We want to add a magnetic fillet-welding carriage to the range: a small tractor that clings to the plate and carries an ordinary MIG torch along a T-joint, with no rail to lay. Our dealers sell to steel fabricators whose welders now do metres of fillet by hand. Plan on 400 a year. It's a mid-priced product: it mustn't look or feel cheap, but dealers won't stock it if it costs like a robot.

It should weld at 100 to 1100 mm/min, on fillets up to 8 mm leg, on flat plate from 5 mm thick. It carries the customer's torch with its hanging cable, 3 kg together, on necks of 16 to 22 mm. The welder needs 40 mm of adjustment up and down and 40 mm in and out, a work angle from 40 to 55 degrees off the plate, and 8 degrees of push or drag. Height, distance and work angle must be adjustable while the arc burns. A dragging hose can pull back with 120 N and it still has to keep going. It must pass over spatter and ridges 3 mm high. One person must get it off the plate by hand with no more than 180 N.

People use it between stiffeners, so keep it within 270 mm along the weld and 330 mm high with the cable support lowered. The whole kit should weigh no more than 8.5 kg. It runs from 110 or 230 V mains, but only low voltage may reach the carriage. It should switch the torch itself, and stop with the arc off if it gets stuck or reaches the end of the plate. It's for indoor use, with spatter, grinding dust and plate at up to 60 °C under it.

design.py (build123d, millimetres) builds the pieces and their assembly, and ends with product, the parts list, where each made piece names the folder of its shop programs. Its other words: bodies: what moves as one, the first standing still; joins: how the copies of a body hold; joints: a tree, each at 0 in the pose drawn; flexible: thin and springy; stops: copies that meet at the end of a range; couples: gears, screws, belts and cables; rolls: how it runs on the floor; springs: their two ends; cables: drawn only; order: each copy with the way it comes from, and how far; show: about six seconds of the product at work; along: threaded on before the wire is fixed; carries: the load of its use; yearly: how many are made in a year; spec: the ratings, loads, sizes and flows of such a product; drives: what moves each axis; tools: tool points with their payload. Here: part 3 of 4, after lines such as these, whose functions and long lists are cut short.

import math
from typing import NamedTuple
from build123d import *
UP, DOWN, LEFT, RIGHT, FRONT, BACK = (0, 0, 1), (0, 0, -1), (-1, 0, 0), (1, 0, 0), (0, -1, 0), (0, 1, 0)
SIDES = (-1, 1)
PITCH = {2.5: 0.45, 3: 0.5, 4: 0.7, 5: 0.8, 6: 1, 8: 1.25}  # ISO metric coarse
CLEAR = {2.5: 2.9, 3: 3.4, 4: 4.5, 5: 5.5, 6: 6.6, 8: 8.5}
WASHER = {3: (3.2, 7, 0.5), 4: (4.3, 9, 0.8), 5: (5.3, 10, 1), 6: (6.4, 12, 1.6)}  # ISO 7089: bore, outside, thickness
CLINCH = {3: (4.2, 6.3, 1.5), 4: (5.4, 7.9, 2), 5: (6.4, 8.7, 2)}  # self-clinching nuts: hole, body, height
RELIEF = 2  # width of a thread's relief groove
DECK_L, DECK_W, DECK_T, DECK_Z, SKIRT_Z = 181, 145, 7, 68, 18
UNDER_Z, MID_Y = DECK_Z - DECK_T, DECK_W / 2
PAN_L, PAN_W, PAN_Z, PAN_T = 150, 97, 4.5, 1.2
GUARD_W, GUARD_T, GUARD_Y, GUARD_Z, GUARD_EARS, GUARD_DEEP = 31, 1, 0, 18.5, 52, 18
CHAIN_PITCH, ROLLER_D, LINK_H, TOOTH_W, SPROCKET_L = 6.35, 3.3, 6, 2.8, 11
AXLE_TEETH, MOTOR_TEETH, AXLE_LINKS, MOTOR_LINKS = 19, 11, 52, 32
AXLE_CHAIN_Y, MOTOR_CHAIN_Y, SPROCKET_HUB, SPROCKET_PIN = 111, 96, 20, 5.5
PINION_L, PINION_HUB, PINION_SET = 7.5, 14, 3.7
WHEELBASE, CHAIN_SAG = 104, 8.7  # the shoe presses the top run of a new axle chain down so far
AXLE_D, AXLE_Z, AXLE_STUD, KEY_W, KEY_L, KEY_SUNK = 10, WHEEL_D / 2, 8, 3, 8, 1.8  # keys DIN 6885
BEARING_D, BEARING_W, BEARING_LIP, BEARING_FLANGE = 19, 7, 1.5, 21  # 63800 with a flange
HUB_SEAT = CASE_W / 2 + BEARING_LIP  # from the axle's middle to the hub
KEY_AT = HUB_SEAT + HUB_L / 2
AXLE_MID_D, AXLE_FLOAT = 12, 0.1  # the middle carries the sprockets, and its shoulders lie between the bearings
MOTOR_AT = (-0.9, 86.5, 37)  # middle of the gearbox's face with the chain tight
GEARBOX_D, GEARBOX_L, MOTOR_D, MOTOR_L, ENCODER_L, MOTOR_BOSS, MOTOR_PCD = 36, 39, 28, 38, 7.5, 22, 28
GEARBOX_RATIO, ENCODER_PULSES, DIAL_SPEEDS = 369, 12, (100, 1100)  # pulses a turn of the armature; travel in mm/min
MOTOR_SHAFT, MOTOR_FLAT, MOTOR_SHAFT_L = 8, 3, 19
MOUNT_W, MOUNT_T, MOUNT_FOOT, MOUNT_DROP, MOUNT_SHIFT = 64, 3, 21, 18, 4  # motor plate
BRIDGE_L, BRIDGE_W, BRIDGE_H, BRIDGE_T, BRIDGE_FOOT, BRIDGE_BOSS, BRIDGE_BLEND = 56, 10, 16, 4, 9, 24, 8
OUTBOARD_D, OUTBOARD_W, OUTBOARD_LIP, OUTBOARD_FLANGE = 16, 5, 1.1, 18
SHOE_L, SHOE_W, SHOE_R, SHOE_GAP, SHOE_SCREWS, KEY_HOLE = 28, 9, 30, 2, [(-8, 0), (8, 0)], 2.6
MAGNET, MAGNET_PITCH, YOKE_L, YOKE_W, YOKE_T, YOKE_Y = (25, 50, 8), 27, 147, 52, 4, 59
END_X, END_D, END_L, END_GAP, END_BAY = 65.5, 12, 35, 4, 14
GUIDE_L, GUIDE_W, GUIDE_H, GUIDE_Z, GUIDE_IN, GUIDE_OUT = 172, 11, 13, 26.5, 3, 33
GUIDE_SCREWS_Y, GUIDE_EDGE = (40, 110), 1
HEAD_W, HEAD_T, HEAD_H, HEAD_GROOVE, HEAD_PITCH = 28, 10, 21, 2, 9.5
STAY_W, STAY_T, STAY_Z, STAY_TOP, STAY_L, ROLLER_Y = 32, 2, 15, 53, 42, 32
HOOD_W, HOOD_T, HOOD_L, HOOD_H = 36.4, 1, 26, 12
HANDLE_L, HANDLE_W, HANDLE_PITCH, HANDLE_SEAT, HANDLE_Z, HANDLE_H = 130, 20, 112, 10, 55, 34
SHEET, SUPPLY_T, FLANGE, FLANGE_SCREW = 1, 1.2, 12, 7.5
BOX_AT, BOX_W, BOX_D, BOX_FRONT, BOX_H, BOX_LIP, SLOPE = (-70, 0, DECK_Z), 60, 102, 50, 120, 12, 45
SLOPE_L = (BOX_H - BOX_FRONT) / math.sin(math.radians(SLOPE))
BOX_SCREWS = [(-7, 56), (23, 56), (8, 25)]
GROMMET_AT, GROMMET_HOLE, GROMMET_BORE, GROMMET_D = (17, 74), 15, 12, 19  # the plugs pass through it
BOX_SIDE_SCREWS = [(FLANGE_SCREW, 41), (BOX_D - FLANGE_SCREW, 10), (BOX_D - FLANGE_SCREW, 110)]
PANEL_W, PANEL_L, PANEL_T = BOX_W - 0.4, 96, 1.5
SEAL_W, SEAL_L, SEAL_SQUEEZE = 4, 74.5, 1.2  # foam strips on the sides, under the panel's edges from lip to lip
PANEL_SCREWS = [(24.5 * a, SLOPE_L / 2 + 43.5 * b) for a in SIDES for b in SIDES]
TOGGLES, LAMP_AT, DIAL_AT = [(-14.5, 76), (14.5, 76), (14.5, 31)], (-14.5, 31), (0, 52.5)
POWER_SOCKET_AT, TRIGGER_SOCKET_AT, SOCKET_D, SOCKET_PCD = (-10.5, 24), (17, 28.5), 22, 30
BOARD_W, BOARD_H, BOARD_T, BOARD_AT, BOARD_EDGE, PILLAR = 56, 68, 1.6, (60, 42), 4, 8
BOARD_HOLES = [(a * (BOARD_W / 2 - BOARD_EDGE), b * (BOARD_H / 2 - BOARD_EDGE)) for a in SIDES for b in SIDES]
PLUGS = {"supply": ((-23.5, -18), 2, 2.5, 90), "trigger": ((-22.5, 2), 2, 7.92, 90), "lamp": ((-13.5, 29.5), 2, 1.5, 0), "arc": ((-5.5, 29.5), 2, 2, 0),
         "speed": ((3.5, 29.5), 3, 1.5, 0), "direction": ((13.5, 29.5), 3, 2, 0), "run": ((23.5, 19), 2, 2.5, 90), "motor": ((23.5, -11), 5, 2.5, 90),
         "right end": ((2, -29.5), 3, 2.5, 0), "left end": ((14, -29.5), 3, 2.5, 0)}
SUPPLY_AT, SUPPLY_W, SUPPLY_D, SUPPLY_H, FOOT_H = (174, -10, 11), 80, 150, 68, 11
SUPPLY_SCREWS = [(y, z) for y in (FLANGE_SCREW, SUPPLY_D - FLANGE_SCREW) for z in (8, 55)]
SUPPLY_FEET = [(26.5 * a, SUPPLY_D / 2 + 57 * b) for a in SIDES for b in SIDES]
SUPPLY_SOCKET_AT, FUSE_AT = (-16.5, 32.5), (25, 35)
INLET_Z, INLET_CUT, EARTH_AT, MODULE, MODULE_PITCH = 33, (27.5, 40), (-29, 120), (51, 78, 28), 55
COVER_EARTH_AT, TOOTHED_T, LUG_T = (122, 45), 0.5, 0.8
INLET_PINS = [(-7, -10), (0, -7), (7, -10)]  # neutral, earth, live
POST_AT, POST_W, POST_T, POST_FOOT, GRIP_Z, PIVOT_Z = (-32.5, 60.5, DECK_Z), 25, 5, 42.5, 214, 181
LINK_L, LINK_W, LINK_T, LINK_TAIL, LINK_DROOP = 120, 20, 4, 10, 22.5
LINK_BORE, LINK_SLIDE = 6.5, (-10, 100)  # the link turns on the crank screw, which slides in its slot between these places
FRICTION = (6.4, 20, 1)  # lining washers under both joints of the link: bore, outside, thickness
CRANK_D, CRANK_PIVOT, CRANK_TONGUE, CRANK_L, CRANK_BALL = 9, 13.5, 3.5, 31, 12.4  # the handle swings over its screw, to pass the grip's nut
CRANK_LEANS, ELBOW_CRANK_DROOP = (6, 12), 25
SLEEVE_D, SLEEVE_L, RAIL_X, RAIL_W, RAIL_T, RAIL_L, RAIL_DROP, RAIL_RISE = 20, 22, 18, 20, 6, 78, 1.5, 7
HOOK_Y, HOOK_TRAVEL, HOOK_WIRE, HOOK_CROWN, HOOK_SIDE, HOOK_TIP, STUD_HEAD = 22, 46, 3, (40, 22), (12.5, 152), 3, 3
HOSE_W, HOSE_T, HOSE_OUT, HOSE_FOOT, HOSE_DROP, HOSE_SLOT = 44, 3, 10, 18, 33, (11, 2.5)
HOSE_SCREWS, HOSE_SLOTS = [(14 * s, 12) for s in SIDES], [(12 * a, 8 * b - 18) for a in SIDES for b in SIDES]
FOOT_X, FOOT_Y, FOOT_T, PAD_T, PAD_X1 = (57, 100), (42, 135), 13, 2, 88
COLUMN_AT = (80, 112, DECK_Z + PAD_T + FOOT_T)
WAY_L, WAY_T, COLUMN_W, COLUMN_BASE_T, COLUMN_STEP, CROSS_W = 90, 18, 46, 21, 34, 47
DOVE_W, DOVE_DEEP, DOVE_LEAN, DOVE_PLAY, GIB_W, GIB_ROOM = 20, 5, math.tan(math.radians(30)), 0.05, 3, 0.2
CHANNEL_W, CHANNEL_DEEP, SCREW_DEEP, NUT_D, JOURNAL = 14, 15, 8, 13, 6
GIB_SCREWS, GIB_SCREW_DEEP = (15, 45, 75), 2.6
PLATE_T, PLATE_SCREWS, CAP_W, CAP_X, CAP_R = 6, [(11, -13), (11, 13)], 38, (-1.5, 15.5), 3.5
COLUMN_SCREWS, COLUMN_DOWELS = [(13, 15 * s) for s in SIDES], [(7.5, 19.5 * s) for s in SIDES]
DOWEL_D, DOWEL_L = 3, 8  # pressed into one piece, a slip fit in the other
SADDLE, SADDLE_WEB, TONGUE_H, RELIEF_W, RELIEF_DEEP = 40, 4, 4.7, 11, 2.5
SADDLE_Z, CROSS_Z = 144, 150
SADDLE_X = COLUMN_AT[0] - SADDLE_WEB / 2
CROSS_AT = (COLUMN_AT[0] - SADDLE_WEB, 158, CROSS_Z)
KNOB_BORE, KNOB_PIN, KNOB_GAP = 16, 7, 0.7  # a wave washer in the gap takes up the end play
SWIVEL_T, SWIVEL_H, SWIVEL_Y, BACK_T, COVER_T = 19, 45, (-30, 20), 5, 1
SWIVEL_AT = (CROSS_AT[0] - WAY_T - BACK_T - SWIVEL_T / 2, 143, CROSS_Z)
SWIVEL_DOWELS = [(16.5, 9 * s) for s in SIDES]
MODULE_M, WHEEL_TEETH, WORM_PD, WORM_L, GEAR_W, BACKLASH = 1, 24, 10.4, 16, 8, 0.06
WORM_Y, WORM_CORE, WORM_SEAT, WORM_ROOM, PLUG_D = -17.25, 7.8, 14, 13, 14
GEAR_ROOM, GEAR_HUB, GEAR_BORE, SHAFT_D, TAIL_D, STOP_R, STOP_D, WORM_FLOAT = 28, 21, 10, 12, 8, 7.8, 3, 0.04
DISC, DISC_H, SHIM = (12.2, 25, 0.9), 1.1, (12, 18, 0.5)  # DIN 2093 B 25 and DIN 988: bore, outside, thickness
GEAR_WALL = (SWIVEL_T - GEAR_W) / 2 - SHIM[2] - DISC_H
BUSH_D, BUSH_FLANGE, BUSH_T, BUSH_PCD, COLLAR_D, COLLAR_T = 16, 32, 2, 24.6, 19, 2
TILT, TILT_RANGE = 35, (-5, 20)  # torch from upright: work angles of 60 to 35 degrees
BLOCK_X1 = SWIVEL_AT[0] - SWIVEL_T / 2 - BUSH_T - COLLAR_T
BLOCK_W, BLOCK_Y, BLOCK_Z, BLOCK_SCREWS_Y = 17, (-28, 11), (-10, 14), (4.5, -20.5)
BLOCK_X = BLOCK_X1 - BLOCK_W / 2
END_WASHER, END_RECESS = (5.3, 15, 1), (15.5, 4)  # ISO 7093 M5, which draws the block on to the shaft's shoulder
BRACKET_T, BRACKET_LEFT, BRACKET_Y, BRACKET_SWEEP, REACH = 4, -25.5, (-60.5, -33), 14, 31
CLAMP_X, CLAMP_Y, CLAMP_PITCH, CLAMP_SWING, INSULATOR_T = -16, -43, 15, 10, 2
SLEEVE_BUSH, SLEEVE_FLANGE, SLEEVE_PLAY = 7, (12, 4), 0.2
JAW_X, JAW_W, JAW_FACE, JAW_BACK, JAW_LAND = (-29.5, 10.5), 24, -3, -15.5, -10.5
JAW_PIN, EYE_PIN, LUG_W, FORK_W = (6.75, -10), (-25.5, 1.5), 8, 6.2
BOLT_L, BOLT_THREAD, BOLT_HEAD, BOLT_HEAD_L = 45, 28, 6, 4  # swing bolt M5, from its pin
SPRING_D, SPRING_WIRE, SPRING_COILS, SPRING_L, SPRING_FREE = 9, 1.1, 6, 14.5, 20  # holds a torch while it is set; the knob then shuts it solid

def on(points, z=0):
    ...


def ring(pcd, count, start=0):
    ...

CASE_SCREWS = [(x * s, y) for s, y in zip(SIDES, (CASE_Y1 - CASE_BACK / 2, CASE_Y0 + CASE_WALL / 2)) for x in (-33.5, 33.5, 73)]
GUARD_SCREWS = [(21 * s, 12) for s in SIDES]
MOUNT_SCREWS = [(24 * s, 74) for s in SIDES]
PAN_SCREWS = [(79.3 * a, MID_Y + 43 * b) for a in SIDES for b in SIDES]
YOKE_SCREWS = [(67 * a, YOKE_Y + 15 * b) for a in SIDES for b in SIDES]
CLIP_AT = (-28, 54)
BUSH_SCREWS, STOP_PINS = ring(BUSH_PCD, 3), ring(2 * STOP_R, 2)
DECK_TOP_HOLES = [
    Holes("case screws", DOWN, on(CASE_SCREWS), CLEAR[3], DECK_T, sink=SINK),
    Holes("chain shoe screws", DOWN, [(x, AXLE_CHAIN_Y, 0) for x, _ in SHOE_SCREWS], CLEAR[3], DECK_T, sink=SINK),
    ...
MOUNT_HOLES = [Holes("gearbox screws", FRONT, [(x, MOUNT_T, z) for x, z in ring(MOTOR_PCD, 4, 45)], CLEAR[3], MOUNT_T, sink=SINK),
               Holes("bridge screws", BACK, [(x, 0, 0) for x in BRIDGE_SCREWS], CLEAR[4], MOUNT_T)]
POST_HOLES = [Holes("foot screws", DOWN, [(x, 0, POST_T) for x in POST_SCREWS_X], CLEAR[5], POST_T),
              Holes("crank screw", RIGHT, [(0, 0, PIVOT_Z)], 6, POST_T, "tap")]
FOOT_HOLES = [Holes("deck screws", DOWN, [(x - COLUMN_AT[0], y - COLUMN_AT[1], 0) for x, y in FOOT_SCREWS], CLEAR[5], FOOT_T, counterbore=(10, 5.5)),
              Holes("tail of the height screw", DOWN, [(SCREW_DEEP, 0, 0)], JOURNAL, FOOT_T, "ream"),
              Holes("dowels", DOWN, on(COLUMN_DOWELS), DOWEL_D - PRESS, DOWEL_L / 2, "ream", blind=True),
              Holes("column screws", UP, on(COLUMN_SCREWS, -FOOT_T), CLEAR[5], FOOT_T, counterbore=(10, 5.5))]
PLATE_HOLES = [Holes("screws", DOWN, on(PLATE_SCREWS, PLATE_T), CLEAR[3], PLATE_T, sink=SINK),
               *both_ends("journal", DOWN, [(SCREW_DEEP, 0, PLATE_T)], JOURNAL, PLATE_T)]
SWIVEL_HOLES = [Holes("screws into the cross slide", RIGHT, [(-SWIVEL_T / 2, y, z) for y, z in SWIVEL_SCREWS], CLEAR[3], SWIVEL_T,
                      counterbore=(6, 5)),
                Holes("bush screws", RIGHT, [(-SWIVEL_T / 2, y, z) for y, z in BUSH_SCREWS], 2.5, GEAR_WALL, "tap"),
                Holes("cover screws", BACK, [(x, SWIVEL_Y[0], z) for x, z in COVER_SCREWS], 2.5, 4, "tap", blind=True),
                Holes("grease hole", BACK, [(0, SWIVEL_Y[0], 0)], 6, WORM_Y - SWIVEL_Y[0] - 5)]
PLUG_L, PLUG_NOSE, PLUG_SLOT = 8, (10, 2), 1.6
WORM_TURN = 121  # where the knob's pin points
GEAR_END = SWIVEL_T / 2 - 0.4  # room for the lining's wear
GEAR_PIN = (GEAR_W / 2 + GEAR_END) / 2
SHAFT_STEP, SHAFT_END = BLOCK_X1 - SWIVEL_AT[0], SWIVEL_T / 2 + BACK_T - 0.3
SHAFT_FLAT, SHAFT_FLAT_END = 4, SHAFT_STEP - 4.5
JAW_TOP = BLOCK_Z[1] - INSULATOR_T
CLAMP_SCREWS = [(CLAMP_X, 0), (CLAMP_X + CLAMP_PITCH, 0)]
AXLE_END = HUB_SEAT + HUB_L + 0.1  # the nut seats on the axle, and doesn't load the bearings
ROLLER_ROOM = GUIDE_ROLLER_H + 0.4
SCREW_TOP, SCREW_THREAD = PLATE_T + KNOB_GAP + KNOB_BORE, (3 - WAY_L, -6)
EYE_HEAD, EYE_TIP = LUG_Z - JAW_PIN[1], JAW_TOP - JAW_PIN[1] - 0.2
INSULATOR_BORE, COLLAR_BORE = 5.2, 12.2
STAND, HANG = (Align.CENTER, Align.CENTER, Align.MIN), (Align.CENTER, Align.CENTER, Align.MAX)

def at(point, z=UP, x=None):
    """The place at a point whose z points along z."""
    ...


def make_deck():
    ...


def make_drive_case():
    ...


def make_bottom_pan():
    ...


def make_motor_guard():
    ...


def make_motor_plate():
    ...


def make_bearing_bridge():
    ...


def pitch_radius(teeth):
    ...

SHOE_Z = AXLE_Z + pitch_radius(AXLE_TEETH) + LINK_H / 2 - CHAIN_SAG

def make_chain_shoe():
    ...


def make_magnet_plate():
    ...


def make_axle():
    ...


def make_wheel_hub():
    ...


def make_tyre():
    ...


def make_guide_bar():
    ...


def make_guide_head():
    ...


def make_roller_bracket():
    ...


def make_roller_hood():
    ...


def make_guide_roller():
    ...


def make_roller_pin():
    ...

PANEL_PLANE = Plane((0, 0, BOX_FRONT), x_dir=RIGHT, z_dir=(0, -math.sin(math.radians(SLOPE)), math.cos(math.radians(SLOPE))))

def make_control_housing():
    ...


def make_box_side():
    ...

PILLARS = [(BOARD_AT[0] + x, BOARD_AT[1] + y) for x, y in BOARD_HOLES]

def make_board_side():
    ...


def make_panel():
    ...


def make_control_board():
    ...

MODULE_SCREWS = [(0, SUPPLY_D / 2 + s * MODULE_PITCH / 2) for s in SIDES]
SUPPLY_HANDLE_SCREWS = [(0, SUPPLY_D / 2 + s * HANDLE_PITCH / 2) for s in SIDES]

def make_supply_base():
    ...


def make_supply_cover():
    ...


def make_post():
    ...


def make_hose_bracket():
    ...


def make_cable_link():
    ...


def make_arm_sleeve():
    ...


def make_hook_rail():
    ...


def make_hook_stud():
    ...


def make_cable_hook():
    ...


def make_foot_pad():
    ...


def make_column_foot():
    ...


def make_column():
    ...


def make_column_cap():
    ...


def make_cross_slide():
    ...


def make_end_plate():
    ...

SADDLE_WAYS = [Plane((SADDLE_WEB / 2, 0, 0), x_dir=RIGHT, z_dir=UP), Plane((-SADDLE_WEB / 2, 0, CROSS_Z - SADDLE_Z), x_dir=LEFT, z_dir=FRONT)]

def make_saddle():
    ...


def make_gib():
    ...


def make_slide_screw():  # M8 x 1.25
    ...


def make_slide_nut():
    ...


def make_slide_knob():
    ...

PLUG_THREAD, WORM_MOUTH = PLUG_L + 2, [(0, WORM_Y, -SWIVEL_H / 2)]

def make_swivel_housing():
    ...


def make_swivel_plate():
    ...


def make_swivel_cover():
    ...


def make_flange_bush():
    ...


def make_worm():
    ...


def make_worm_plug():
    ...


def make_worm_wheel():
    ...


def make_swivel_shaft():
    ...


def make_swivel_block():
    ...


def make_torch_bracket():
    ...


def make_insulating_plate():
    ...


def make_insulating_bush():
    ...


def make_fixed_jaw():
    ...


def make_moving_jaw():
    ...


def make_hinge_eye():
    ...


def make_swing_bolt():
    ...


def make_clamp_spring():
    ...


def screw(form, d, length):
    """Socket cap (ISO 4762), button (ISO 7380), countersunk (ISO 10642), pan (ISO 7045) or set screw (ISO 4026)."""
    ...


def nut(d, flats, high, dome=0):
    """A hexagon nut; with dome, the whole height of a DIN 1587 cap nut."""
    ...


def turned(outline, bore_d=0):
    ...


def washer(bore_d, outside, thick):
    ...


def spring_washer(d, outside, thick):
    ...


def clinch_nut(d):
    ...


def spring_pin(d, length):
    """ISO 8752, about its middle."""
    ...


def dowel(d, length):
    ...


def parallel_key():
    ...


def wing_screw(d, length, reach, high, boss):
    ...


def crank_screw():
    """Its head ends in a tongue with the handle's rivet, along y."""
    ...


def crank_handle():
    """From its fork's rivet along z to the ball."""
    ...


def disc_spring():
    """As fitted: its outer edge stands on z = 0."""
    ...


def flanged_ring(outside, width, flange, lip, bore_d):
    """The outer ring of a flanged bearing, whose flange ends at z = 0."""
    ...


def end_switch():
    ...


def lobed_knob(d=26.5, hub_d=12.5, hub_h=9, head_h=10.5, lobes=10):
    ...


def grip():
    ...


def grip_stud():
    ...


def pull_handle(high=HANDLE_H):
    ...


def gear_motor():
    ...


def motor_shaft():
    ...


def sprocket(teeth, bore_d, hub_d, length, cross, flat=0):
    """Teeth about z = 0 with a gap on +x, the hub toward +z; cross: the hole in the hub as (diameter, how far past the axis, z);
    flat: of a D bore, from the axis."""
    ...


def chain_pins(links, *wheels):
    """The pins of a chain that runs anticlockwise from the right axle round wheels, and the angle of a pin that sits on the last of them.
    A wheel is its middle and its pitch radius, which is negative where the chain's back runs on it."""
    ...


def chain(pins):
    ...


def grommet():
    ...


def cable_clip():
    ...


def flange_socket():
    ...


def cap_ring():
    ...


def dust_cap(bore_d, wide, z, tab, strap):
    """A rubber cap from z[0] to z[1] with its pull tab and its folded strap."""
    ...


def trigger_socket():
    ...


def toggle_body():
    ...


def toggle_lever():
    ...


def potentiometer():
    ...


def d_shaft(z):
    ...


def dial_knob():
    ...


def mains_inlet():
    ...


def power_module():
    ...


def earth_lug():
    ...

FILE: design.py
# ---------------------------------------------------------------- places

def on_deck(points, z=DECK_Z, way=UP):
    return [at((x, y, z), way) for x, y in points]


def lifted(places, by):
    return [place * Pos(0, 0, by) for place in places]


def behind(t):
    """From the face of a sheet to its back."""
    return Pos(0, 0, -t) * Rot(180, 0, 0)


def heads(frame, holes, above=0.0):
    """Places for screws that enter a hole pattern of the piece that lies at frame."""
    return [frame * at(p, tuple(-v for v in holes.way)) * Pos(0, 0, above) for p in holes.places]


def where(frame, point=(0, 0, 0)):
    return [round(v, 4) for v in (frame * Pos(point)).position]


def toward(frame, way=UP):
    return [round(v, 6) for v in (frame * Pos(way)).position - frame.position]


SHOE_ARC = ((0, SHOE_Z + SHOE_R), -math.hypot(SHOE_R + LINK_H / 2, CHAIN_PITCH / 2))
AXLE_CHAIN, LEFT_TURN = chain_pins(AXLE_LINKS, SHOE_ARC, ((-WHEELBASE / 2, AXLE_Z), pitch_radius(AXLE_TEETH)))
MOTOR_CHAIN, MOTOR_TURN = chain_pins(MOTOR_LINKS, (MOTOR_AT[::2], pitch_radius(MOTOR_TEETH)))
AXLES = [at((s * WHEELBASE / 2, MID_Y, AXLE_Z), FRONT) * Rot(0, 0, turn) for s, turn in zip(SIDES, (LEFT_TURN, 90))]
AXLE_ENDS = [axle * Rot(flip, 0, 0) for axle in AXLES for flip in (0, 180)]
SPROCKETS = [axle * Pos(0, 0, MID_Y - y) for axle, y in ((AXLES[0], AXLE_CHAIN_Y), (AXLES[1], AXLE_CHAIN_Y), (AXLES[1], MOTOR_CHAIN_Y))]
MOTOR = at(MOTOR_AT, BACK)
PINION = at((MOTOR_AT[0], MOTOR_CHAIN_Y, MOTOR_AT[2]), FRONT) * Rot(0, 0, MOTOR_TURN + 360 * 5 / MOTOR_TEETH)
PINION_SCREW = PINION * at((PINION_HUB / 2, 0, PINION_SET), RIGHT)
BRIDGE = MOTOR * Pos(0, 0, MOUNT_T)
OUTBOARD = BRIDGE * at((0, 0, BRIDGE_H - BRIDGE_T - OUTBOARD_LIP), DOWN)
END_SWITCHES = [Pos(s * END_X, YOKE_Y, END_GAP) for s in SIDES]
GUIDES = [Pos(s * (DECK_L + GUIDE_W) / 2, 0, GUIDE_Z) for s in SIDES]
GUIDE_SCREWS = [at((s * (DECK_L / 2 + GUIDE_W), y, GUIDE_Z), (s, 0, 0)) for s in SIDES for y in GUIDE_SCREWS_Y]
WING_TURNS = (15, 70, 80, 50)
STAYS = [guide * Pos(0, GUIDE_L + HEAD_T - HEAD_GROOVE, STAY_Z - GUIDE_Z) for guide in GUIDES]
STAY_SCREWS = [stay * at((0, STAY_T, GUIDE_Z - STAY_Z + z), BACK) for z in (0, HEAD_PITCH) for stay in STAYS]
ROLLERS = [stay * Pos(0, ROLLER_Y, 0) for stay in STAYS]
LOOP = at((DECK_L / 2, MID_Y, HANDLE_Z), RIGHT, DOWN)

BOX, SUPPLY = Pos(BOX_AT), Pos(SUPPLY_AT)
PANEL = BOX * PANEL_PLANE.location
BOARD_SIDE = BOX * at((-BOX_W / 2 - SHEET, 0, 0), RIGHT)
BOARD = BOARD_SIDE * Pos(*BOARD_AT, PILLAR)
SOCKETS = [frame * at((x, 0, z), FRONT) for frame, (x, z) in ((BOX, POWER_SOCKET_AT), (SUPPLY, SUPPLY_SOCKET_AT))]
SOCKET_SCREWS = [socket * Pos(p) for socket in SOCKETS for p in ring(SOCKET_PCD, 3, 90)]
TRIGGER = BOX * at((TRIGGER_SOCKET_AT[0], 0, TRIGGER_SOCKET_AT[1]), FRONT)
FUSE = SUPPLY * at((FUSE_AT[0], 0, FUSE_AT[1]), FRONT)
INLET = SUPPLY * at((0, SUPPLY_D, INLET_Z), BACK, LEFT)
BOX_FLANGES = [BOX * at((s * BOX_W / 2, y, z), (s, 0, 0)) for s in SIDES for y, z in BOX_SIDE_SCREWS]
SUPPLY_FLANGES = [SUPPLY * at((s * (SUPPLY_W / 2 - SUPPLY_T), y, z), (s, 0, 0)) for s in SIDES for y, z in SUPPLY_SCREWS]
EARTH_STUDS = [SUPPLY * Pos(*EARTH_AT, SUPPLY_T), SUPPLY * at((SUPPLY_W / 2 - SUPPLY_T, *COVER_EARTH_AT), LEFT, FRONT)]
EARTH_LUGS = [*lifted(EARTH_STUDS, TOOTHED_T), EARTH_STUDS[0] * Pos(0, 0, TOOTHED_T + LUG_T) * Rot(0, 0, 35)]
SEALS = [PANEL * Pos(s * (BOX_W - SEAL_W) / 2, SLOPE_L / 2, SEAL_SQUEEZE - SEAL_W / 2) for s in SIDES]
SWITCHES, DIAL = [PANEL * Pos(p) for p in TOGGLES], PANEL * Pos(DIAL_AT)

POST = Pos(POST_AT)
GRIP = POST * at((POST_T, 0, GRIP_Z), RIGHT)
LINK = POST * at((-FRICTION[2], 0, PIVOT_Z), LEFT, FRONT) * Rot(0, 0, -LINK_DROOP)
ELBOW = Pos(where(LINK, (LINK_L, 0, -FRICTION[2]))) * Rot(RAIL_RISE, 0, 0)
CRANKS = [LINK * Pos(0, 0, LINK_T + WASHER[6][2]) * Rot(0, 0, LINK_DROOP - 90), LINK * Pos(LINK_L, 0, LINK_T) * Rot(0, 0, LINK_DROOP + ELBOW_CRANK_DROOP + 180)]
CRANK_HANDLES = [crank * Pos(0, 0, CRANK_PIVOT) * Rot(0, 90 + lean, 0) for crank, lean in zip(CRANKS, CRANK_LEANS)]
RAIL = ELBOW * Pos(RAIL_X, 0, -RAIL_DROP - RAIL_T)
HOOK = RAIL * Pos(0, HOOK_Y, 0)

COLUMN, CROSS = Pos(COLUMN_AT), at(CROSS_AT, FRONT, LEFT)
WAYS = [COLUMN, CROSS]

SLIDE_SCREWS = [way * Pos(SCREW_DEEP, 0, WAY_L) for way in WAYS]
SADDLE_PLACE = Pos(SADDLE_X, COLUMN_AT[1], SADDLE_Z)
SLIDE_NUTS = [SADDLE_PLACE * way.location * at((0, 0, 0), RIGHT, UP) for way in SADDLE_WAYS]
GIB_TIP = DOVE_W / 2 + DOVE_PLAY + GIB_W + (GIB_SCREW_DEEP + 1.14) * DOVE_LEAN
HOUSING, SWIVEL = Pos(SWIVEL_AT), at(SWIVEL_AT, RIGHT)
DOWELS = [COLUMN * Pos(p) for p in COLUMN_DOWELS] + [SWIVEL * Pos(p) for p in on(SWIVEL_DOWELS, SWIVEL_T / 2)]
WORM = HOUSING * Pos(0, WORM_Y, 0) * Rot(0, 0, WORM_TURN)
KNOBS = [*lifted(SLIDE_SCREWS, PLATE_T + KNOB_GAP), WORM * Pos(0, 0, SWIVEL_H / 2 + KNOB_GAP)]
TILTED = Pos(0, *SWIVEL_AT[1:]) * Rot(90 + TILT, 0, 0)
END_SEAT = TILTED * at((BLOCK_X1 - BLOCK_W + END_RECESS[1], 0, 0), LEFT)
BRACKET_FACE = BLOCK_Z[1] + BRACKET_T
CLAMP = TILTED * Pos(0, CLAMP_Y, 0)
EYE = CLAMP * Pos(EYE_PIN[0], 0, EYE_PIN[1])
SPRING_SEAT = CLAMP * at((EYE_PIN[0], 0, JAW_LAND), DOWN)
CLAMP_PINS = [CLAMP * at((x, 0, z), BACK) for x, z in (JAW_PIN, EYE_PIN)]

if __name__ == "__main__":
    m3_clinch, (m3_washer, m4_washer, m5_washer, m6_washer) = clinch_nut(3), [washer(*sizes) for sizes in WASHER.values()]
    copies = lambda places, part: [place * part for place in places]
    assembly = Compound(children=[
        Pos(0, 0, DECK_Z) * make_deck(),  # Deck-1
        Pos(0, 0, SKIRT_Z) * make_drive_case(),  # Drive case-1
        *copies(on_deck(CASE_SCREWS, DECK_Z - 0.1), screw("countersunk", 3, 16)),  # Case screw
        Pos(0, MID_Y, PAN_Z) * make_bottom_pan(),  # Bottom pan-1
        *copies(on_deck(PAN_SCREWS, SKIRT_Z - PAN_T, DOWN), screw("pan", 3, 6)),  # Pan screw
        Pos(0, GUARD_Y, UNDER_Z) * make_motor_guard(),  # Motor guard-1
        *copies(on_deck(GUARD_SCREWS, UNDER_Z - GUARD_T, DOWN), m3_washer),  # Guard washer
        *copies(on_deck(GUARD_SCREWS, UNDER_Z - GUARD_T - WASHER[3][2], DOWN), screw("pan", 3, 8)),  # Guard screw
        Pos(0, YOKE_Y, SKIRT_Z - YOKE_T) * make_magnet_plate(),  # Magnet plate-1
        *copies([Pos((k - 1.5) * MAGNET_PITCH, YOKE_Y, SKIRT_Z - YOKE_T) for k in range(4)], Box(*MAGNET, align=HANG)),  # Magnet
        *copies(on_deck(YOKE_SCREWS, SKIRT_Z - YOKE_T, DOWN), screw("cap", 4, 12)),  # Magnet plate screw
        Pos(MOTOR_AT) * make_motor_plate(),  # Motor plate-1
        MOTOR * gear_motor(),  # Gear motor-1
        PINION * Pos(0, 0, MOTOR_CHAIN_Y - MOTOR_AT[1]) * Rot(180, 0, 0) * motor_shaft(),  # Motor shaft-1
        *copies(heads(Pos(MOTOR_AT), MOUNT_HOLES[0], -0.1), screw("countersunk", 3, 8)),  # Gearbox screw
        *copies(on_deck(MOUNT_SCREWS, UNDER_Z - MOUNT_T, DOWN), m4_washer),  # Motor plate washer
        *copies(on_deck(MOUNT_SCREWS, UNDER_Z - MOUNT_T - WASHER[4][2], DOWN), screw("cap", 4, 10)),  # Motor plate screw
        PINION * sprocket(MOTOR_TEETH, MOTOR_SHAFT, PINION_HUB, PINION_L, (3, 0, PINION_SET), MOTOR_FLAT),  # Motor sprocket-1
        PINION_SCREW * screw("set", 3, 4),  # Sprocket set screw-1
        BRIDGE * make_bearing_bridge(),  # Bearing bridge-1
        *copies(heads(Pos(MOTOR_AT), MOUNT_HOLES[1]), screw("cap", 4, 10)),  # Bridge screw
        OUTBOARD * flanged_ring(OUTBOARD_D, OUTBOARD_W, OUTBOARD_FLANGE, OUTBOARD_LIP, 10.7),  # Outboard outer ring-1
        OUTBOARD * Pos(0, 0, -OUTBOARD_W) * washer(MOTOR_SHAFT, 10.6, OUTBOARD_W),  # Outboard inner ring-1
        *copies(SPROCKETS, sprocket(AXLE_TEETH, AXLE_MID_D, SPROCKET_HUB, SPROCKET_L, (3, SPROCKET_HUB / 2, SPROCKET_PIN))),  # Axle sprocket
        *copies([s * at((0, 0, SPROCKET_PIN), RIGHT) for s in SPROCKETS], spring_pin(3, 20)),  # Sprocket pin
        at((0, AXLE_CHAIN_Y, 0), FRONT) * chain(AXLE_CHAIN),  # Axle chain-1
        at((0, MOTOR_CHAIN_Y, 0), FRONT) * chain(MOTOR_CHAIN),  # Motor chain-1
        Pos(0, AXLE_CHAIN_Y, SHOE_Z) * make_chain_shoe(),  # Chain shoe-1
        Pos(0, AXLE_CHAIN_Y, UNDER_Z) * screw("set", 4, 14),  # Tension screw-1
        *copies(heads(Pos(0, 0, DECK_Z), DECK_TOP_HOLES[1], -0.1), screw("countersunk", 3, 20)),  # Chain shoe screw
        *copies(AXLES, make_axle()),  # Axle
        *copies(lifted(AXLE_ENDS, HUB_SEAT), flanged_ring(BEARING_D, BEARING_W, BEARING_FLANGE, BEARING_LIP, 14.3)),  # Bearing outer ring
        *copies(lifted(AXLE_ENDS, HUB_SEAT - BEARING_W), washer(AXLE_D, 14.2, BEARING_W)),  # Bearing inner ring
        *copies(lifted(AXLE_ENDS, KEY_AT), parallel_key()),  # Wheel key
        *copies(lifted(AXLE_ENDS, HUB_SEAT), make_wheel_hub()),  # Wheel hub
        *copies(lifted(AXLE_ENDS, HUB_SEAT), make_tyre()),  # Tyre
        *copies(lifted(AXLE_ENDS, AXLE_END), m6_washer),  # Wheel washer
        *copies(lifted(AXLE_ENDS, AXLE_END + WASHER[6][2]), nut(6, 10, 4.8, 12)),  # Wheel nut
        *copies(END_SWITCHES, end_switch()),  # End switch
        at((*CLIP_AT, UNDER_Z), DOWN, FRONT) * cable_clip(),  # Cable clip-1
        at((*CLIP_AT, UNDER_Z - 2), DOWN) * screw("button", 4, 8),  # Clip screw-1
        *copies([LOOP, SUPPLY * Pos(0, SUPPLY_D / 2, SUPPLY_H)], pull_handle()),  # Pull handle
        *copies([LOOP * Pos(0, s * HANDLE_PITCH / 2, HANDLE_SEAT) for s in SIDES], screw("cap", 5, 20)),  # Loop handle screw
        *copies(GUIDES, make_guide_bar()),  # Guide bar
        *copies(GUIDE_SCREWS, m5_washer),  # Guide washer
        *copies(lifted(GUIDE_SCREWS, WASHER[5][2]), spring_washer(5, 9.2, 1.2)),  # Guide spring washer
        *copies([s * Pos(0, 0, WASHER[5][2] + 1.2) * Rot(0, 0, turn) for s, turn in zip(GUIDE_SCREWS, WING_TURNS)], wing_screw(5, 20, 10.5, 14, 4.5)),  # Guide wing screw
        *copies([guide * Pos(0, GUIDE_L, 0) for guide in GUIDES], make_guide_head()),  # Guide head
        *copies(STAYS, make_roller_bracket()),  # Roller bracket
        *copies(STAY_SCREWS, m4_washer),  # Roller bracket washer
        *copies(lifted(STAY_SCREWS[:2], WASHER[4][2]), screw("cap", 4, 20)),  # Guide head screw
        *copies(lifted(STAY_SCREWS[2:], WASHER[4][2]), screw("cap", 4, 10)),  # Roller bracket screw
        *copies(ROLLERS, make_roller_pin()),  # Roller pin
        *copies(lifted(ROLLERS, -ROLLER_ROOM), make_guide_roller()),  # Guide roller
        *copies(lifted(ROLLERS, STAY_T), make_roller_hood()),  # Roller hood
        *copies(lifted(ROLLERS, STAY_T + HOOD_T), m5_washer),  # Roller washer
        *copies(lifted(ROLLERS, STAY_T + HOOD_T + WASHER[5][2]), nut(5, 8, 4, 10)),  # Roller nut
        BOX * make_control_housing(),  # Control housing-1
        *copies([BOX * Pos(x, y, SHEET) for x, y in BOX_SCREWS], m4_washer),  # Housing washer
        *copies([BOX * Pos(x, y, SHEET + WASHER[4][2]) for x, y in BOX_SCREWS], screw("button", 4, 8)),  # Housing screw
        BOX * Pos(GROMMET_AT) * grommet(),  # Grommet-1
        *copies([place * behind(SHEET) for place in BOX_FLANGES + [PANEL * Pos(p) for p in PANEL_SCREWS]], m3_clinch),  # Housing clinch nut
        BOARD_SIDE * make_board_side(),  # Board side-1
        BOX * at((BOX_W / 2, 0, 0), RIGHT) * make_box_side(),  # Box side-1
        *copies(lifted(BOX_FLANGES, SHEET), screw("button", 3, 5)),  # Box side screw
        *copies([BOARD_SIDE * Pos(p) for p in PILLARS], washer(3, CLINCH[3][0], PILLAR)),  # Board pillar
        BOARD * make_control_board(),  # Control board-1
        *copies([BOARD * Pos(x, y, BOARD_T) for x, y in BOARD_HOLES], screw("pan", 3, 6)),  # Board screw
        PANEL * make_panel(),  # Panel-1
        *copies(SEALS, Box(SEAL_W, SEAL_L, SEAL_W)),  # Panel seal
        *copies([PANEL * Pos(x, y, PANEL_T) for x, y in PANEL_SCREWS], m3_washer),  # Panel washer
        *copies([PANEL * Pos(x, y, PANEL_T + WASHER[3][2]) for x, y in PANEL_SCREWS], screw("pan", 3, 6)),  # Panel screw
        *copies(SWITCHES, toggle_body()),  # Toggle switch
        *copies(SWITCHES, toggle_lever()),  # Toggle lever
        *copies(lifted(SWITCHES, PANEL_T), m6_washer),  # Toggle washer
        *copies(lifted(SWITCHES, PANEL_T + WASHER[6][2]), nut(6, 10, 2.5)),  # Toggle nut
        DIAL * potentiometer(),  # Potentiometer-1
        DIAL * d_shaft((0, 17)),  # Potentiometer shaft-1
        DIAL * Pos(0, 0, PANEL_T) * nut(7, 11, 2.5),  # Potentiometer nut-1
        DIAL * dial_knob(),  # Speed knob-1
        DIAL * turned([(11.5, 20.5), (11.5, 21)]),  # Speed knob inlay-1
        PANEL * Pos(LAMP_AT) * turned([(4.9, -10), (4.9, -3), (5.7, 0), (4.9, 0), (4.9, PANEL_T), (6, PANEL_T), (6, 2.5), (0, 5.5, 3)]),  # Power lamp-1
        *copies(SOCKETS, flange_socket()),  # Power socket
        *copies(SOCKETS, cap_ring()),  # Cap ring
        *copies(lifted(SOCKET_SCREWS, 3), screw("pan", 2.5, 8)),  # Socket screw
        *copies([place * behind(t) for place, t in zip(SOCKET_SCREWS, [SHEET] * 3 + [SUPPLY_T] * 3)], nut(2.5, 5, 2)),  # Socket nut
        *copies(SOCKETS, dust_cap(SOCKET_D - 0.5, 24.8, (5.2, 14), 21.5, 22.5)),  # Power cap
        TRIGGER * trigger_socket(),  # Trigger socket-1
        TRIGGER * Rot(0, 0, 39) * nut(16, 18, 2),  # Trigger socket nut-1
        TRIGGER * Rot(0, 0, 7) * dust_cap(15.6, 19.5, (2.2, 12.5), 16, 15),  # Trigger cap-1
        Pos(0, 0, DECK_Z) * make_hose_bracket(),  # Hose bracket-1
        *copies(on_deck(HOSE_SCREWS, DECK_Z + HOSE_T), screw("button", 4, 8)),  # Hose bracket screw
        POST * make_post(),  # Post-1
        *copies(heads(POST, POST_HOLES[0]), m5_washer),  # Post washer
        *copies(heads(POST, POST_HOLES[0], WASHER[5][2]), screw("cap", 5, 12)),  # Post screw
        GRIP * grip(),  # Grip-1
        GRIP * grip_stud(),  # Grip stud-1
        GRIP * Pos(0, 0, -POST_T - 2) * spring_washer(8, 14.8, 2),  # Grip washer-1
        GRIP * Pos(0, 0, -POST_T - 2) * Rot(180, 0, 30) * nut(8, 13, 6.4, 16),  # Grip nut-1
        LINK * make_cable_link(),  # Cable link-1
        *copies([LINK * Pos(x, 0, -FRICTION[2]) for x in (0, LINK_L)], washer(*FRICTION)),  # Friction washer
        LINK * Pos(0, 0, LINK_T) * m6_washer,  # Crank washer-1
        *copies(CRANKS, crank_screw()),  # Crank screw
        *copies(CRANK_HANDLES, crank_handle()),  # Crank handle
        ELBOW * at((0, 0, 0), RIGHT) * make_arm_sleeve(),  # Arm sleeve-1
        RAIL * make_hook_rail(),  # Hook rail-1
        HOOK * make_hook_stud(),  # Hook stud-1
        HOOK * Pos(0, 0, -STUD_HEAD - HOOK_WIRE / 2) * make_cable_hook(),  # Cable hook-1
        HOOK * Pos(0, 0, RAIL_T) * m5_washer,  # Hook washer-1
        HOOK * Pos(0, 0, RAIL_T + WASHER[5][2]) * lobed_knob(),  # Hook knob-1
        COLUMN * Pos(0, 0, -FOOT_T - PAD_T) * make_foot_pad(),  # Foot pad-1
        COLUMN * make_column_foot(),  # Column foot-1
        *copies(heads(COLUMN, FOOT_HOLES[0], -FOOT_HOLES[0].counterbore[1]), screw("cap", 5, 16)),  # Foot screw
        *copies(lifted(DOWELS, -DOWEL_L / 2), dowel(DOWEL_D, DOWEL_L)),  # Dowel
        COLUMN * make_column(),  # Column-1
        *copies(heads(COLUMN, FOOT_HOLES[3], -FOOT_HOLES[3].counterbore[1]), screw("cap", 5, 16)),  # Column screw
        COLUMN * Pos(0, 0, WAY_L) * make_column_cap(),  # Column cap-1
        SADDLE_PLACE * make_saddle(),  # Saddle-1
        CROSS * make_cross_slide(),  # Cross slide-1
        *copies([CROSS * Pos(0, 0, WAY_L), CROSS * Rot(180, 0, 0)], make_end_plate()),  # End plate
        *copies([screw_at for frame in (*lifted(WAYS, WAY_L), CROSS * Rot(180, 0, 0)) for screw_at in heads(frame, PLATE_HOLES[0], -0.1)], screw("countersunk", 3, 12)),  # End plate screw
        *copies(WAYS, make_gib()),  # Gib
        *copies([way * at((GIB_SCREW_DEEP, GIB_TIP + 8, z), BACK) for way in WAYS for z in GIB_SCREWS], screw("set", 3, 8)),  # Gib screw
        *copies(SLIDE_SCREWS, make_slide_screw()),  # Slide screw
        *copies(SLIDE_NUTS, make_slide_nut()),  # Slide nut
        *copies(lifted(KNOBS, -KNOB_GAP), washer(*WASHER[6][:2], 0.5)),  # Wave washer
        *copies(KNOBS, make_slide_knob()),  # Slide knob
        *copies([knob * at((0, 0, KNOB_PIN), RIGHT) for knob in KNOBS], spring_pin(2, 12)),  # Knob pin
        HOUSING * make_swivel_housing(),  # Swivel housing-1
        SWIVEL * Pos(0, 0, SWIVEL_T / 2) * make_swivel_plate(),  # Swivel plate-1
        *copies(heads(HOUSING, SWIVEL_HOLES[0], -SWIVEL_HOLES[0].counterbore[1]), screw("cap", 3, 25)),  # Swivel screw
        HOUSING * at((0, SWIVEL_Y[0], 0), FRONT) * make_swivel_cover(),  # Swivel cover-1
        *copies(heads(HOUSING, SWIVEL_HOLES[2], COVER_T), screw("pan", 2.5, 4)),  # Swivel cover screw
        SWIVEL * Pos(0, 0, -SWIVEL_T / 2) * make_flange_bush(),  # Flange bush-1
        *copies(heads(HOUSING, SWIVEL_HOLES[1], BUSH_T), screw("button", 2.5, 5)),  # Bush screw
        WORM * make_worm(),  # Worm-1
        HOUSING * Pos(0, WORM_Y, -SWIVEL_H / 2) * Rot(0, 0, 20) * make_worm_plug(),  # Worm plug-1
        SWIVEL * make_worm_wheel(),  # Worm wheel-1
        SWIVEL * make_swivel_shaft(),  # Swivel shaft-1
        SWIVEL * at((0, 0, GEAR_PIN), BACK) * spring_pin(3, 20),  # Wheel pin-1
        *copies([SWIVEL * Pos(x, y, GEAR_END - 8) for x, y in STOP_PINS], dowel(STOP_D, 12)),  # Stop pin
        SWIVEL * Pos(0, 0, GEAR_WALL - SWIVEL_T / 2) * disc_spring(),  # Disc spring-1
        SWIVEL * Pos(0, 0, -GEAR_W / 2 - SHIM[2]) * washer(*SHIM),  # Shim ring-1
        SWIVEL * Pos(0, 0, SHAFT_STEP) * washer(COLLAR_BORE, COLLAR_D, COLLAR_T),  # Thrust collar-1
        TILTED * Pos(BLOCK_X, 0, 0) * make_swivel_block(),  # Swivel block-1
        END_SEAT * washer(*END_WASHER),  # Shaft end washer-1
        END_SEAT * Pos(0, 0, END_WASHER[2]) * screw("button", 5, 8),  # Shaft end screw-1
        TILTED * at((BLOCK_X, 0, -SHAFT_FLAT - 6), DOWN) * screw("set", 5, 6),  # Block set screw-1
        TILTED * Pos(0, 0, BLOCK_Z[1]) * make_torch_bracket(),  # Torch bracket-1
        *copies([TILTED * Pos(BLOCK_X, y, BRACKET_FACE) for y in BLOCK_SCREWS_Y], m5_washer),  # Bracket washer
        *copies([TILTED * Pos(BLOCK_X, y, BRACKET_FACE + WASHER[5][2]) for y in BLOCK_SCREWS_Y], screw("cap", 5, 10)),  # Bracket screw
        CLAMP * Pos(0, 0, JAW_TOP) * make_insulating_plate(),  # Insulating plate-1
        *copies([CLAMP * Pos(x, y, BRACKET_FACE) for x, y in CLAMP_SCREWS], make_insulating_bush()),  # Insulating bush
        *copies([CLAMP * Pos(x, y, BRACKET_FACE + SLEEVE_FLANGE[1]) for x, y in CLAMP_SCREWS], m5_washer),  # Clamp washer
        *copies([CLAMP * Pos(x, y, BRACKET_FACE + SLEEVE_FLANGE[1] + WASHER[5][2]) for x, y in CLAMP_SCREWS], screw("cap", 5, 16)),  # Clamp screw
        CLAMP * make_fixed_jaw(),  # Fixed jaw-1
        CLAMP * Pos(JAW_PIN[0], 0, JAW_PIN[1]) * make_hinge_eye(),  # Hinge eye-1
        CLAMP * make_moving_jaw(),  # Moving jaw-1
        *copies(CLAMP_PINS, spring_pin(3, 24)),  # Jaw pin
        EYE * make_swing_bolt(),  # Swing bolt-1
        SPRING_SEAT * m5_washer,  # Swing bolt washer-1
        SPRING_SEAT * Pos(0, 0, WASHER[5][2]) * make_clamp_spring(),  # Clamp spring-1
        SPRING_SEAT * Pos(0, 0, WASHER[5][2] + SPRING_L) * lobed_knob(),  # Clamp knob-1
        SUPPLY * make_supply_base(),  # Supply base-1
        SUPPLY * make_supply_cover(),  # Supply cover-1
        *copies([place * behind(SUPPLY_T) for place in SUPPLY_FLANGES], m3_clinch),  # Supply clinch nut
        *copies(lifted(SUPPLY_FLANGES, SUPPLY_T), m3_washer),  # Supply cover washer
        *copies(lifted(SUPPLY_FLANGES, SUPPLY_T + WASHER[3][2]), screw("pan", 3, 6)),  # Supply cover screw
        *copies([SUPPLY * Pos(x, y, SUPPLY_H) * behind(SUPPLY_T) for x, y in SUPPLY_HANDLE_SCREWS], clinch_nut(5)),  # Handle clinch nut
        *copies([SUPPLY * Pos(x, y, SUPPLY_H + HANDLE_SEAT) for x, y in SUPPLY_HANDLE_SCREWS], screw("cap", 5, 16)),  # Supply handle screw
        *copies([SUPPLY * Pos(p) for p in SUPPLY_FEET], turned([(9, -5), (9, -FOOT_H), (13, -FOOT_H), (15, 1 - FOOT_H), (18, 0)], CLEAR[4])),  # Rubber foot
        *copies([SUPPLY * Pos(x, y, SUPPLY_T) for x, y in SUPPLY_FEET], clinch_nut(4)),  # Foot clinch nut
        *copies([SUPPLY * at((x, y, -5), DOWN) for x, y in SUPPLY_FEET], screw("button", 4, 10)),  # Rubber foot screw
        SUPPLY * Pos(0, SUPPLY_D / 2, SUPPLY_T) * power_module(),  # Power module-1
        *copies([SUPPLY * at((x, y, 0), DOWN) for x, y in MODULE_SCREWS], screw("pan", 3, 4)),  # Power module screw
        INLET * mains_inlet(),  # Mains inlet-1
        FUSE * turned([(3, -30), (3, -25), (10, -25), (10, -10), (12, -10), (12, 0), (15, 0), (15, 2), (13, 2), (12.5, 8), (11, 8.7)]),  # Fuse holder-1
        FUSE * behind(SUPPLY_T) * nut(12, 17, 4),  # Fuse holder nut-1
        *copies([stud * behind(SUPPLY_T) for stud in EARTH_STUDS], screw("button", 4, 8)),  # Earth screw
        *copies(EARTH_STUDS, washer(4.3, 8, TOOTHED_T)),  # Earth washer
        *copies(EARTH_LUGS, earth_lug()),  # Earth lug
        *copies(lifted(EARTH_LUGS[:0:-1], LUG_T), nut(4, 7, 3.2)),  # Earth nut
    ])


def each(name, *numbers):
    """Copies by name: each("Tyre", 4) is all four, each("Tyre", 3, 4) the third to the fourth."""
    first, last = (1, *numbers)[-2:] if numbers else (1, 1)
    return [f"{name}-{n}" for n in range(first, last + 1)]


def put(names, way=None, travel=30, **more):
    step = {"put": [names] if isinstance(names, str) else names, **more}
    return {**step, "from": list(way), "travel": travel} if way else step


def group(name, *steps):
    return {"group": name, "steps": list(steps)}


def thread(male, d, start, end, pitch=None):
    return {"male": male, "d": d, "pitch": pitch or PITCH[d], "from": [*start] if isinstance(start, tuple) else [0, 0, start],
            "to": [*end] if isinstance(end, tuple) else [0, 0, end]}


def made(name, material, finish, *threads, **more):
    return {name: {"folder": name.lower().replace(" ", "_"), "material": material, "finish": finish,
                   **({"threads": list(threads)} if threads else {}), **more}}


def unit(name, sold_as, material, finish, grams, *threads, **more):
    return {name: {"bought": sold_as, "material": material, "finish": finish, "grams": grams, **({"threads": list(threads)} if threads else {}),
                   **more}}


def hinge(name, on_body, frame, way=UP, point=(0, 0, 0), **more):
    return {"name": name, "type": "hinge", "on": on_body, "moves": name, "at": where(frame, point), "axis": toward(frame, way), **more}


def slide(name, on_body, frame, way, travel, **more):
    return {**hinge(name, on_body, frame, way, **more), "type": "slide", "range": list(travel)}


def stops(joint, ends, *pairs):
    return [{"joint": joint, "at": end, "between": list(pair)} for end, pair in zip(ends, pairs * 2)]

def wire(d, finish, *points):
    body = "supply" if list(points[0][0])[0] > SUPPLY_AT[0] - SUPPLY_W / 2 else "frame"
    return {"d": d, "finish": finish, "through": [[body, list(point), list(way)] for point, way in points]}


def into_plug(name, pin=None):
    """The last two points of a lead that ends in a plug on the board."""
    middle, pins, pitch, turn = PLUGS[name]
    place = BOARD * Pos(*middle, BOARD_T) * Rot(0, 0, turn) * Pos(0 if pin is None else (pin - (pins - 1) / 2) * pitch, 0, 0)
    return [(where(place, (0, 0, 10)), LEFT), (where(place), LEFT)]


def into_lug(n, aside=0):
    """The last point of an earth lead."""
    return where(EARTH_LUGS[n], (14, aside, 2)), toward(EARTH_LUGS[n], LEFT)


def panel_leads(name, frame, tags, colours):
    """Single leads from the tags of a panel part to its plug."""
    return [wire(1.1, colour, (where(frame, tag), toward(frame, DOWN)), *into_plug(name, pin))
            for pin, (tag, colour) in enumerate(zip(tags, colours))]


ALUMINIUM, STEEL, FREE_STEEL, BRASS, SHEET_STEEL, STAINLESS = "aluminium 6061-T6", "mild steel S235", "free-cutting steel 11SMnPb30", "brass C360", "steel DC01", "stainless steel 304"
STRONG_STEEL = "structural steel S355"  # where it is folded, the cold-forming grade S355MC, which bends on one thickness
MATT, ZINC, BLUE, BLACK, BROWN = "#d4d4d6 anodised aluminium", "zinc steel", "#0a7fd8 paint", "#101010 paint", "#7a3a30 plastic"
STANDARD = {
    "ISO4762 M3x25": ["Swivel screw"], "ISO4762 M4x10": ["Motor plate screw", "Bridge screw", "Roller bracket screw"],
    "ISO4762 M4x12": ["Magnet plate screw"], "ISO4762 M4x20": ["Guide head screw"], "ISO4762 M5x10": ["Bracket screw"], "ISO4762 M5x12": ["Post screw"],
    "ISO4762 M5x16": ["Foot screw", "Column screw", "Clamp screw", "Supply handle screw"], "ISO4762 M5x20": ["Loop handle screw"],
    "ISO10642 M3x8": ["Gearbox screw"], "ISO10642 M3x12": ["End plate screw"], "ISO10642 M3x16": ["Case screw"], "ISO10642 M3x20": ["Chain shoe screw"],
    "ISO7380 M2.5x5": ["Bush screw"], "ISO7380 M3x5": ["Box side screw"], "ISO7380 M4x8": ["Clip screw", "Housing screw", "Earth screw", "Hose bracket screw"],
    "ISO7380 M4x10": ["Rubber foot screw"], "ISO7380 M5x8": ["Shaft end screw"],
    "ISO7045 M2.5x4": ["Swivel cover screw"], "ISO7045 M2.5x8": ["Socket screw"], "ISO7045 M3x4": ["Power module screw"],
    "ISO7045 M3x6": ["Pan screw", "Board screw", "Panel screw", "Supply cover screw"], "ISO7045 M3x8": ["Guard screw"], "ISO4026 M3x8": ["Gib screw"],
    "ISO4026 M3x4": ["Sprocket set screw"], "ISO4026 M4x14": ["Tension screw"], "ISO4026 M5x6": ["Block set screw"], "DIN137 M6": ["Wave washer"],
    "ISO2338 3x8": ["Dowel"], "ISO7089 M3": ["Guard washer", "Panel washer", "Supply cover washer"],
    "ISO7089 M4": ["Motor plate washer", "Roller bracket washer", "Housing washer"], "ISO7089 M6": ["Wheel washer", "Toggle washer", "Crank washer"],
    "ISO7089 M5": ["Guide washer", "Roller washer", "Post washer", "Hook washer", "Bracket washer", "Clamp washer", "Swing bolt washer"],
    "ISO4032 M2.5": ["Socket nut"], "ISO4032 M4": ["Earth nut"], "DIN1587 M5": ["Roller nut"], "DIN1587 M6": ["Wheel nut"],
    "DIN1587 M8": ["Grip nut"], "CLINCH M3": ["Housing clinch nut", "Supply clinch nut"], "CLINCH M4": ["Foot clinch nut"],
    "CLINCH M5": ["Handle clinch nut"], "STANDOFF M3x8": ["Board pillar"]}
YELLOW_ZINC = ("Panel screw", "Panel washer", "Supply cover screw", "Supply cover washer", "Socket screw", "Guard screw", "Guard washer")
GEAR_MOTOR = f"planetary gear motor 36 mm, 24 V 10 W, {GEARBOX_RATIO} to 1, 11.4 rpm, 3 N m, encoder {ENCODER_PULSES} pulses"
OUTBOARD_BEARING, CRANK = "flanged ball bearing F688-2RS 8 x 16 x 5", "clamping screw M6 x 12 with swing-over ball handle"
END_SWITCH = "inductive switch M12 x 1 x 35, flush, 6 mm, PNP normally open, 24 V 15 mA, proof against magnetic fields and spatter, IP67"
BEARING, TOGGLE, POT = "flanged ball bearing F63800-2RS 10 x 19 x 7", "miniature toggle switch MTS-103, bat lever, 6 mm bush, on-off-on, 3 A", "rotary potentiometer 16 mm, 10k linear, D shaft, M7"
GRIP_NAME, DIAL_NAME, LOBED_KNOB = "phenolic cylinder handle 23 x 86 on an 11 mm spindle with M8 stud, class 8.8", "fluted control knob 19 x 15 for a 6 mm D shaft", "lobed knob 26, M5 through bush"
HEIGHT_RANGE = (COLUMN_AT[2] + SADDLE / 2 - SADDLE_Z, COLUMN_AT[2] + WAY_L - SADDLE / 2 - SADDLE_Z)
CROSS_RANGE = (COLUMN_AT[1] + SADDLE / 2 - CROSS_AT[1], COLUMN_AT[1] - SADDLE / 2 + WAY_L - CROSS_AT[1])
LINK_REACH = (round((POST_W + SLEEVE_D) / 2 / math.cos(math.radians(LINK_DROOP)) - LINK_L, 2), -LINK_SLIDE[0])
LINK_RANGE, RAIL_RANGE, BOLT_RANGE, JAW_RANGE = (-35, 80), (-270, 27), (0, 90), (0, 195)
GUIDE_RANGE, KNOB_RANGE, KNOB_LOOSE, CRANK_RANGE = (-GUIDE_IN, GUIDE_OUT), (-2070, 7920), 1440, (0, 165)
HINGE_RANGE = (0, 360 * math.ceil((EYE_TIP - EYE_HEAD) / PITCH[5]))
HAND = ("left", "right")
ORIGIN = Location()
SUPPLY_COPIES = [*each("Supply base"), *each("Supply cover"), *each("Supply clinch nut", 8), *each("Supply cover screw", 8), "Pull handle-2",
                 *each("Supply cover washer", 8),
                 *each("Handle clinch nut", 2), *each("Supply handle screw", 2), *each("Rubber foot", 4), *each("Foot clinch nut", 4),
                 *each("Rubber foot screw", 4), *each("Power module"), *each("Power module screw", 2), *each("Mains inlet"), *each("Fuse holder"),
                 *each("Fuse holder nut"), *each("Earth screw", 2), *each("Earth washer", 2), *each("Earth lug", 3), *each("Earth nut", 2),
                 "Power socket-2", "Cap ring-2",
                 "Power cap-2", *each("Socket screw", 4, 6), *each("Socket nut", 4, 6)]
OUT, TORCH_UP, PANEL_OUT = toward(TILTED), toward(TILTED, BACK), toward(PANEL)
IN, PANEL_IN = toward(TILTED, DOWN), toward(PANEL, DOWN)
RED, DARK, PALE, EARTH = "red rubber", "black rubber", "white rubber", "#8fbf20 rubber"
SOCKET_PINS, TOGGLE_TAGS = ring(9, 3, 90), [(0, y, -13.9) for y in (-4.7, 0, 4.7)]
INLET_TAGS = [where(INLET, (x, y, -29)) for x, y in INLET_PINS]
MODULE_TAGS = [where(SUPPLY, (7.62 * k, (SUPPLY_D + MODULE[1]) / 2 - 6, SUPPLY_T + 16)) for k in range(-2, 3)]  # L, N, earth, 0 V, 24 V


def axle_body(n):
    ends = (2 * n - 1, 2 * n)
    return [f"Axle-{n}", *[c for name in ("Bearing inner ring", "Wheel key", "Wheel hub", "Tyre", "Wheel washer", "Wheel nut")
                           for c in each(name, *ends)],
            *[c for name in ("Axle sprocket", "Sprocket pin") for c in each(name, n, 2 * n - 1)]]


def guide_body(n):
    names = ("Guide bar", "Guide head", "Roller bracket washer", "Guide head screw", "Roller bracket screw")
    return [f"{name}-{n}" for name in names] + [f"Roller bracket washer-{n + 2}"]


def wheel_steps(n):
    way = toward(AXLE_ENDS[n - 1])
    return [put(f"Wheel key-{n}", toward(AXLE_ENDS[n - 1], RIGHT), 5),
            group(f"wheel {n}", put(f"Wheel hub-{n}"), put(f"Tyre-{n}", in_place="poured")),  # vulcanised on in its mould
            put(f"@wheel {n}", way, 30), put(f"Wheel washer-{n}", way), put(f"Wheel nut-{n}", way)]


def guide_steps(n):
    way, pair = (SIDES[n - 1], 0, 0), (2 * n - 1, 2 * n)
    return [group(f"guide {n}", put(f"Guide bar-{n}"), put(f"Guide head-{n}", BACK), put(f"Roller bracket-{n}", BACK),
                  put([f"Roller bracket washer-{n}", f"Roller bracket washer-{n + 2}"], BACK),
                  put([f"Guide head screw-{n}", f"Roller bracket screw-{n}"], BACK), put(f"Roller hood-{n}", UP), put(f"Guide roller-{n}", DOWN),
                  put(f"Roller pin-{n}", DOWN),
                  put(f"Roller washer-{n}", UP), put(f"Roller nut-{n}", UP)),
            put(f"@guide {n}", way, 40), put(each("Guide washer", *pair), way), put(each("Guide spring washer", *pair), way),
            put(each("Guide wing screw", *pair), way)]


def socket_steps(n):
    screws = (3 * n - 2, 3 * n)
    return [put(f"Power socket-{n}", FRONT), put(f"Cap ring-{n}", FRONT), put(each("Socket screw", *screws), FRONT),
            put(each("Socket nut", *screws), BACK, 20), put(f"Power cap-{n}", FRONT)]


product = {
    "name": "Magnetic fillet-welding carriage",
    "yearly": 400,
    "pieces": {
        **made("Deck", "aluminium 6063-T6", MATT),
        **made("Drive case", ALUMINIUM, "#98989c anodised aluminium"), **made("Bottom pan", STAINLESS, "stainless steel"),
        **made("Motor guard", STAINLESS, "stainless steel"), **made("Motor plate", STEEL, ZINC),
        **made("Chain shoe", "acetal (POM)", "white plastic"),
        **made("Magnet plate", STEEL, ZINC, *[thread(False, END_D, (s * END_X, 0, 0), (s * END_X, 0, YOKE_T), 1) for s in SIDES]),
        **made("Axle", "steel C45", "blackened steel"), **made("Wheel hub", ALUMINIUM, "aluminium"), **made("Tyre", "rubber NBR", "black rubber"),
        **made("Guide bar", STEEL, ZINC), **made("Guide head", ALUMINIUM, MATT), **made("Roller bracket", STRONG_STEEL, ZINC),
        **made("Roller hood", "brass C260", "brass"),
        **made("Guide roller", BRASS, "brass"), **made("Roller pin", "stainless steel 303", "stainless steel"),
        **made("Control housing", SHEET_STEEL, BLUE), **made("Box side", SHEET_STEEL, BLUE), **made("Board side", SHEET_STEEL, BLUE),
        **made("Panel", "aluminium 5052-H32", MATT),
        **made("Control board", "FR4", "green plastic"), **made("Supply base", SHEET_STEEL, BLACK), **made("Supply cover", SHEET_STEEL, BLACK),
        **made("Hose bracket", STEEL, ZINC),
        **made("Post", STRONG_STEEL, ZINC), **made("Cable link", STRONG_STEEL, ZINC), **made("Arm sleeve", STEEL, ZINC),
        **made("Hook rail", STEEL, ZINC),
        **made("Hook stud", STAINLESS, "stainless steel"), **made("Cable hook", STAINLESS, "stainless steel"),
        **made("Foot pad", "phenolic laminate", "#d9cba0 plastic"), **made("Column foot", ALUMINIUM, MATT), **made("Column", ALUMINIUM, MATT),
        **made("Column cap", ALUMINIUM, MATT),
        **made("Saddle", "steel C45", "blackened steel"), **made("Cross slide", ALUMINIUM, MATT), **made("End plate", ALUMINIUM, MATT),
        **made("Gib", BRASS, "brass"),
        **made("Slide screw", FREE_STEEL, "blackened steel", thread(True, 8, *SCREW_THREAD)),
        **made("Slide nut", BRASS, "brass", thread(False, 8, (NUT_D / 2, 0, SCREW_DEEP), (-NUT_D / 2, 0, SCREW_DEEP))),
        **made("Slide knob", ALUMINIUM, "chrome"),
        **made("Swivel housing", ALUMINIUM, MATT, thread(False, PLUG_D, (0, WORM_Y, -SWIVEL_H / 2), (0, WORM_Y, PLUG_THREAD - SWIVEL_H / 2), 1)),
        **made("Swivel plate", STEEL, "blackened steel"),
        **made("Swivel cover", STAINLESS, "stainless steel"), **made("Flange bush", "phosphor bronze", "nickel"),
        **made("Worm", "steel C45", "blackened steel"),
        **made("Worm plug", BRASS, "nickel", thread(True, PLUG_D, 0, PLUG_L, 1)), **made("Worm wheel", "phosphor bronze", "bronze"),
        **made("Swivel shaft", "steel C45", "blackened steel"),
        **made("Bearing bridge", ALUMINIUM, "aluminium"), **made("Swivel block", STEEL, ZINC), **made("Torch bracket", STEEL, "nickel"),
        **made("Insulating plate", "phenolic laminate", BROWN), **made("Insulating bush", "phenolic laminate", BROWN),
        **made("Fixed jaw", STRONG_STEEL, ZINC), **made("Moving jaw", STRONG_STEEL, ZINC),
        **made("Hinge eye", FREE_STEEL, "blackened steel", thread(True, 5, EYE_HEAD + RELIEF, EYE_TIP)),
        **made("Clamp spring", STAINLESS, "stainless steel"), **made("Swing bolt", FREE_STEEL, ZINC, thread(True, 5, BOLT_THREAD - BOLT_L, -BOLT_L)),
        **{name: {"bought": size, "finish": "brass" if name in YELLOW_ZINC else ZINC} for size, names in STANDARD.items() for name in names},
        **unit("Gear motor", GEAR_MOTOR, "steel", "#303032 paint", 340,
               *[thread(False, 3, (x, y, 0), (x, y, -7)) for x, y in ring(MOTOR_PCD, 4, 45)]),
        **unit("Motor shaft", GEAR_MOTOR, "steel C45", "steel", 11),
        **unit("Motor sprocket", "sprocket 04C-1, 11 teeth, D bore 8 x 7, 7.5 long, set screw M3", "steel C45", "steel", 11,
               thread(False, 3, (PINION_HUB / 2, 0, PINION_SET), (MOTOR_FLAT, 0, PINION_SET))),
        **unit("Axle sprocket", "sprocket 04C-1, 19 teeth, bore 12, cross-drilled", "steel C45", "steel", 35),
        **unit("Axle chain", "roller chain 04C-1, simplex, 52 pitches", "steel", "grey steel", 46),
        **unit("Motor chain", "roller chain 04C-1, simplex, 32 pitches", "steel", "grey steel", 28),
        **unit("Bearing outer ring", BEARING, "steel", "steel", 5), **unit("Bearing inner ring", BEARING, "steel", "steel", 3),
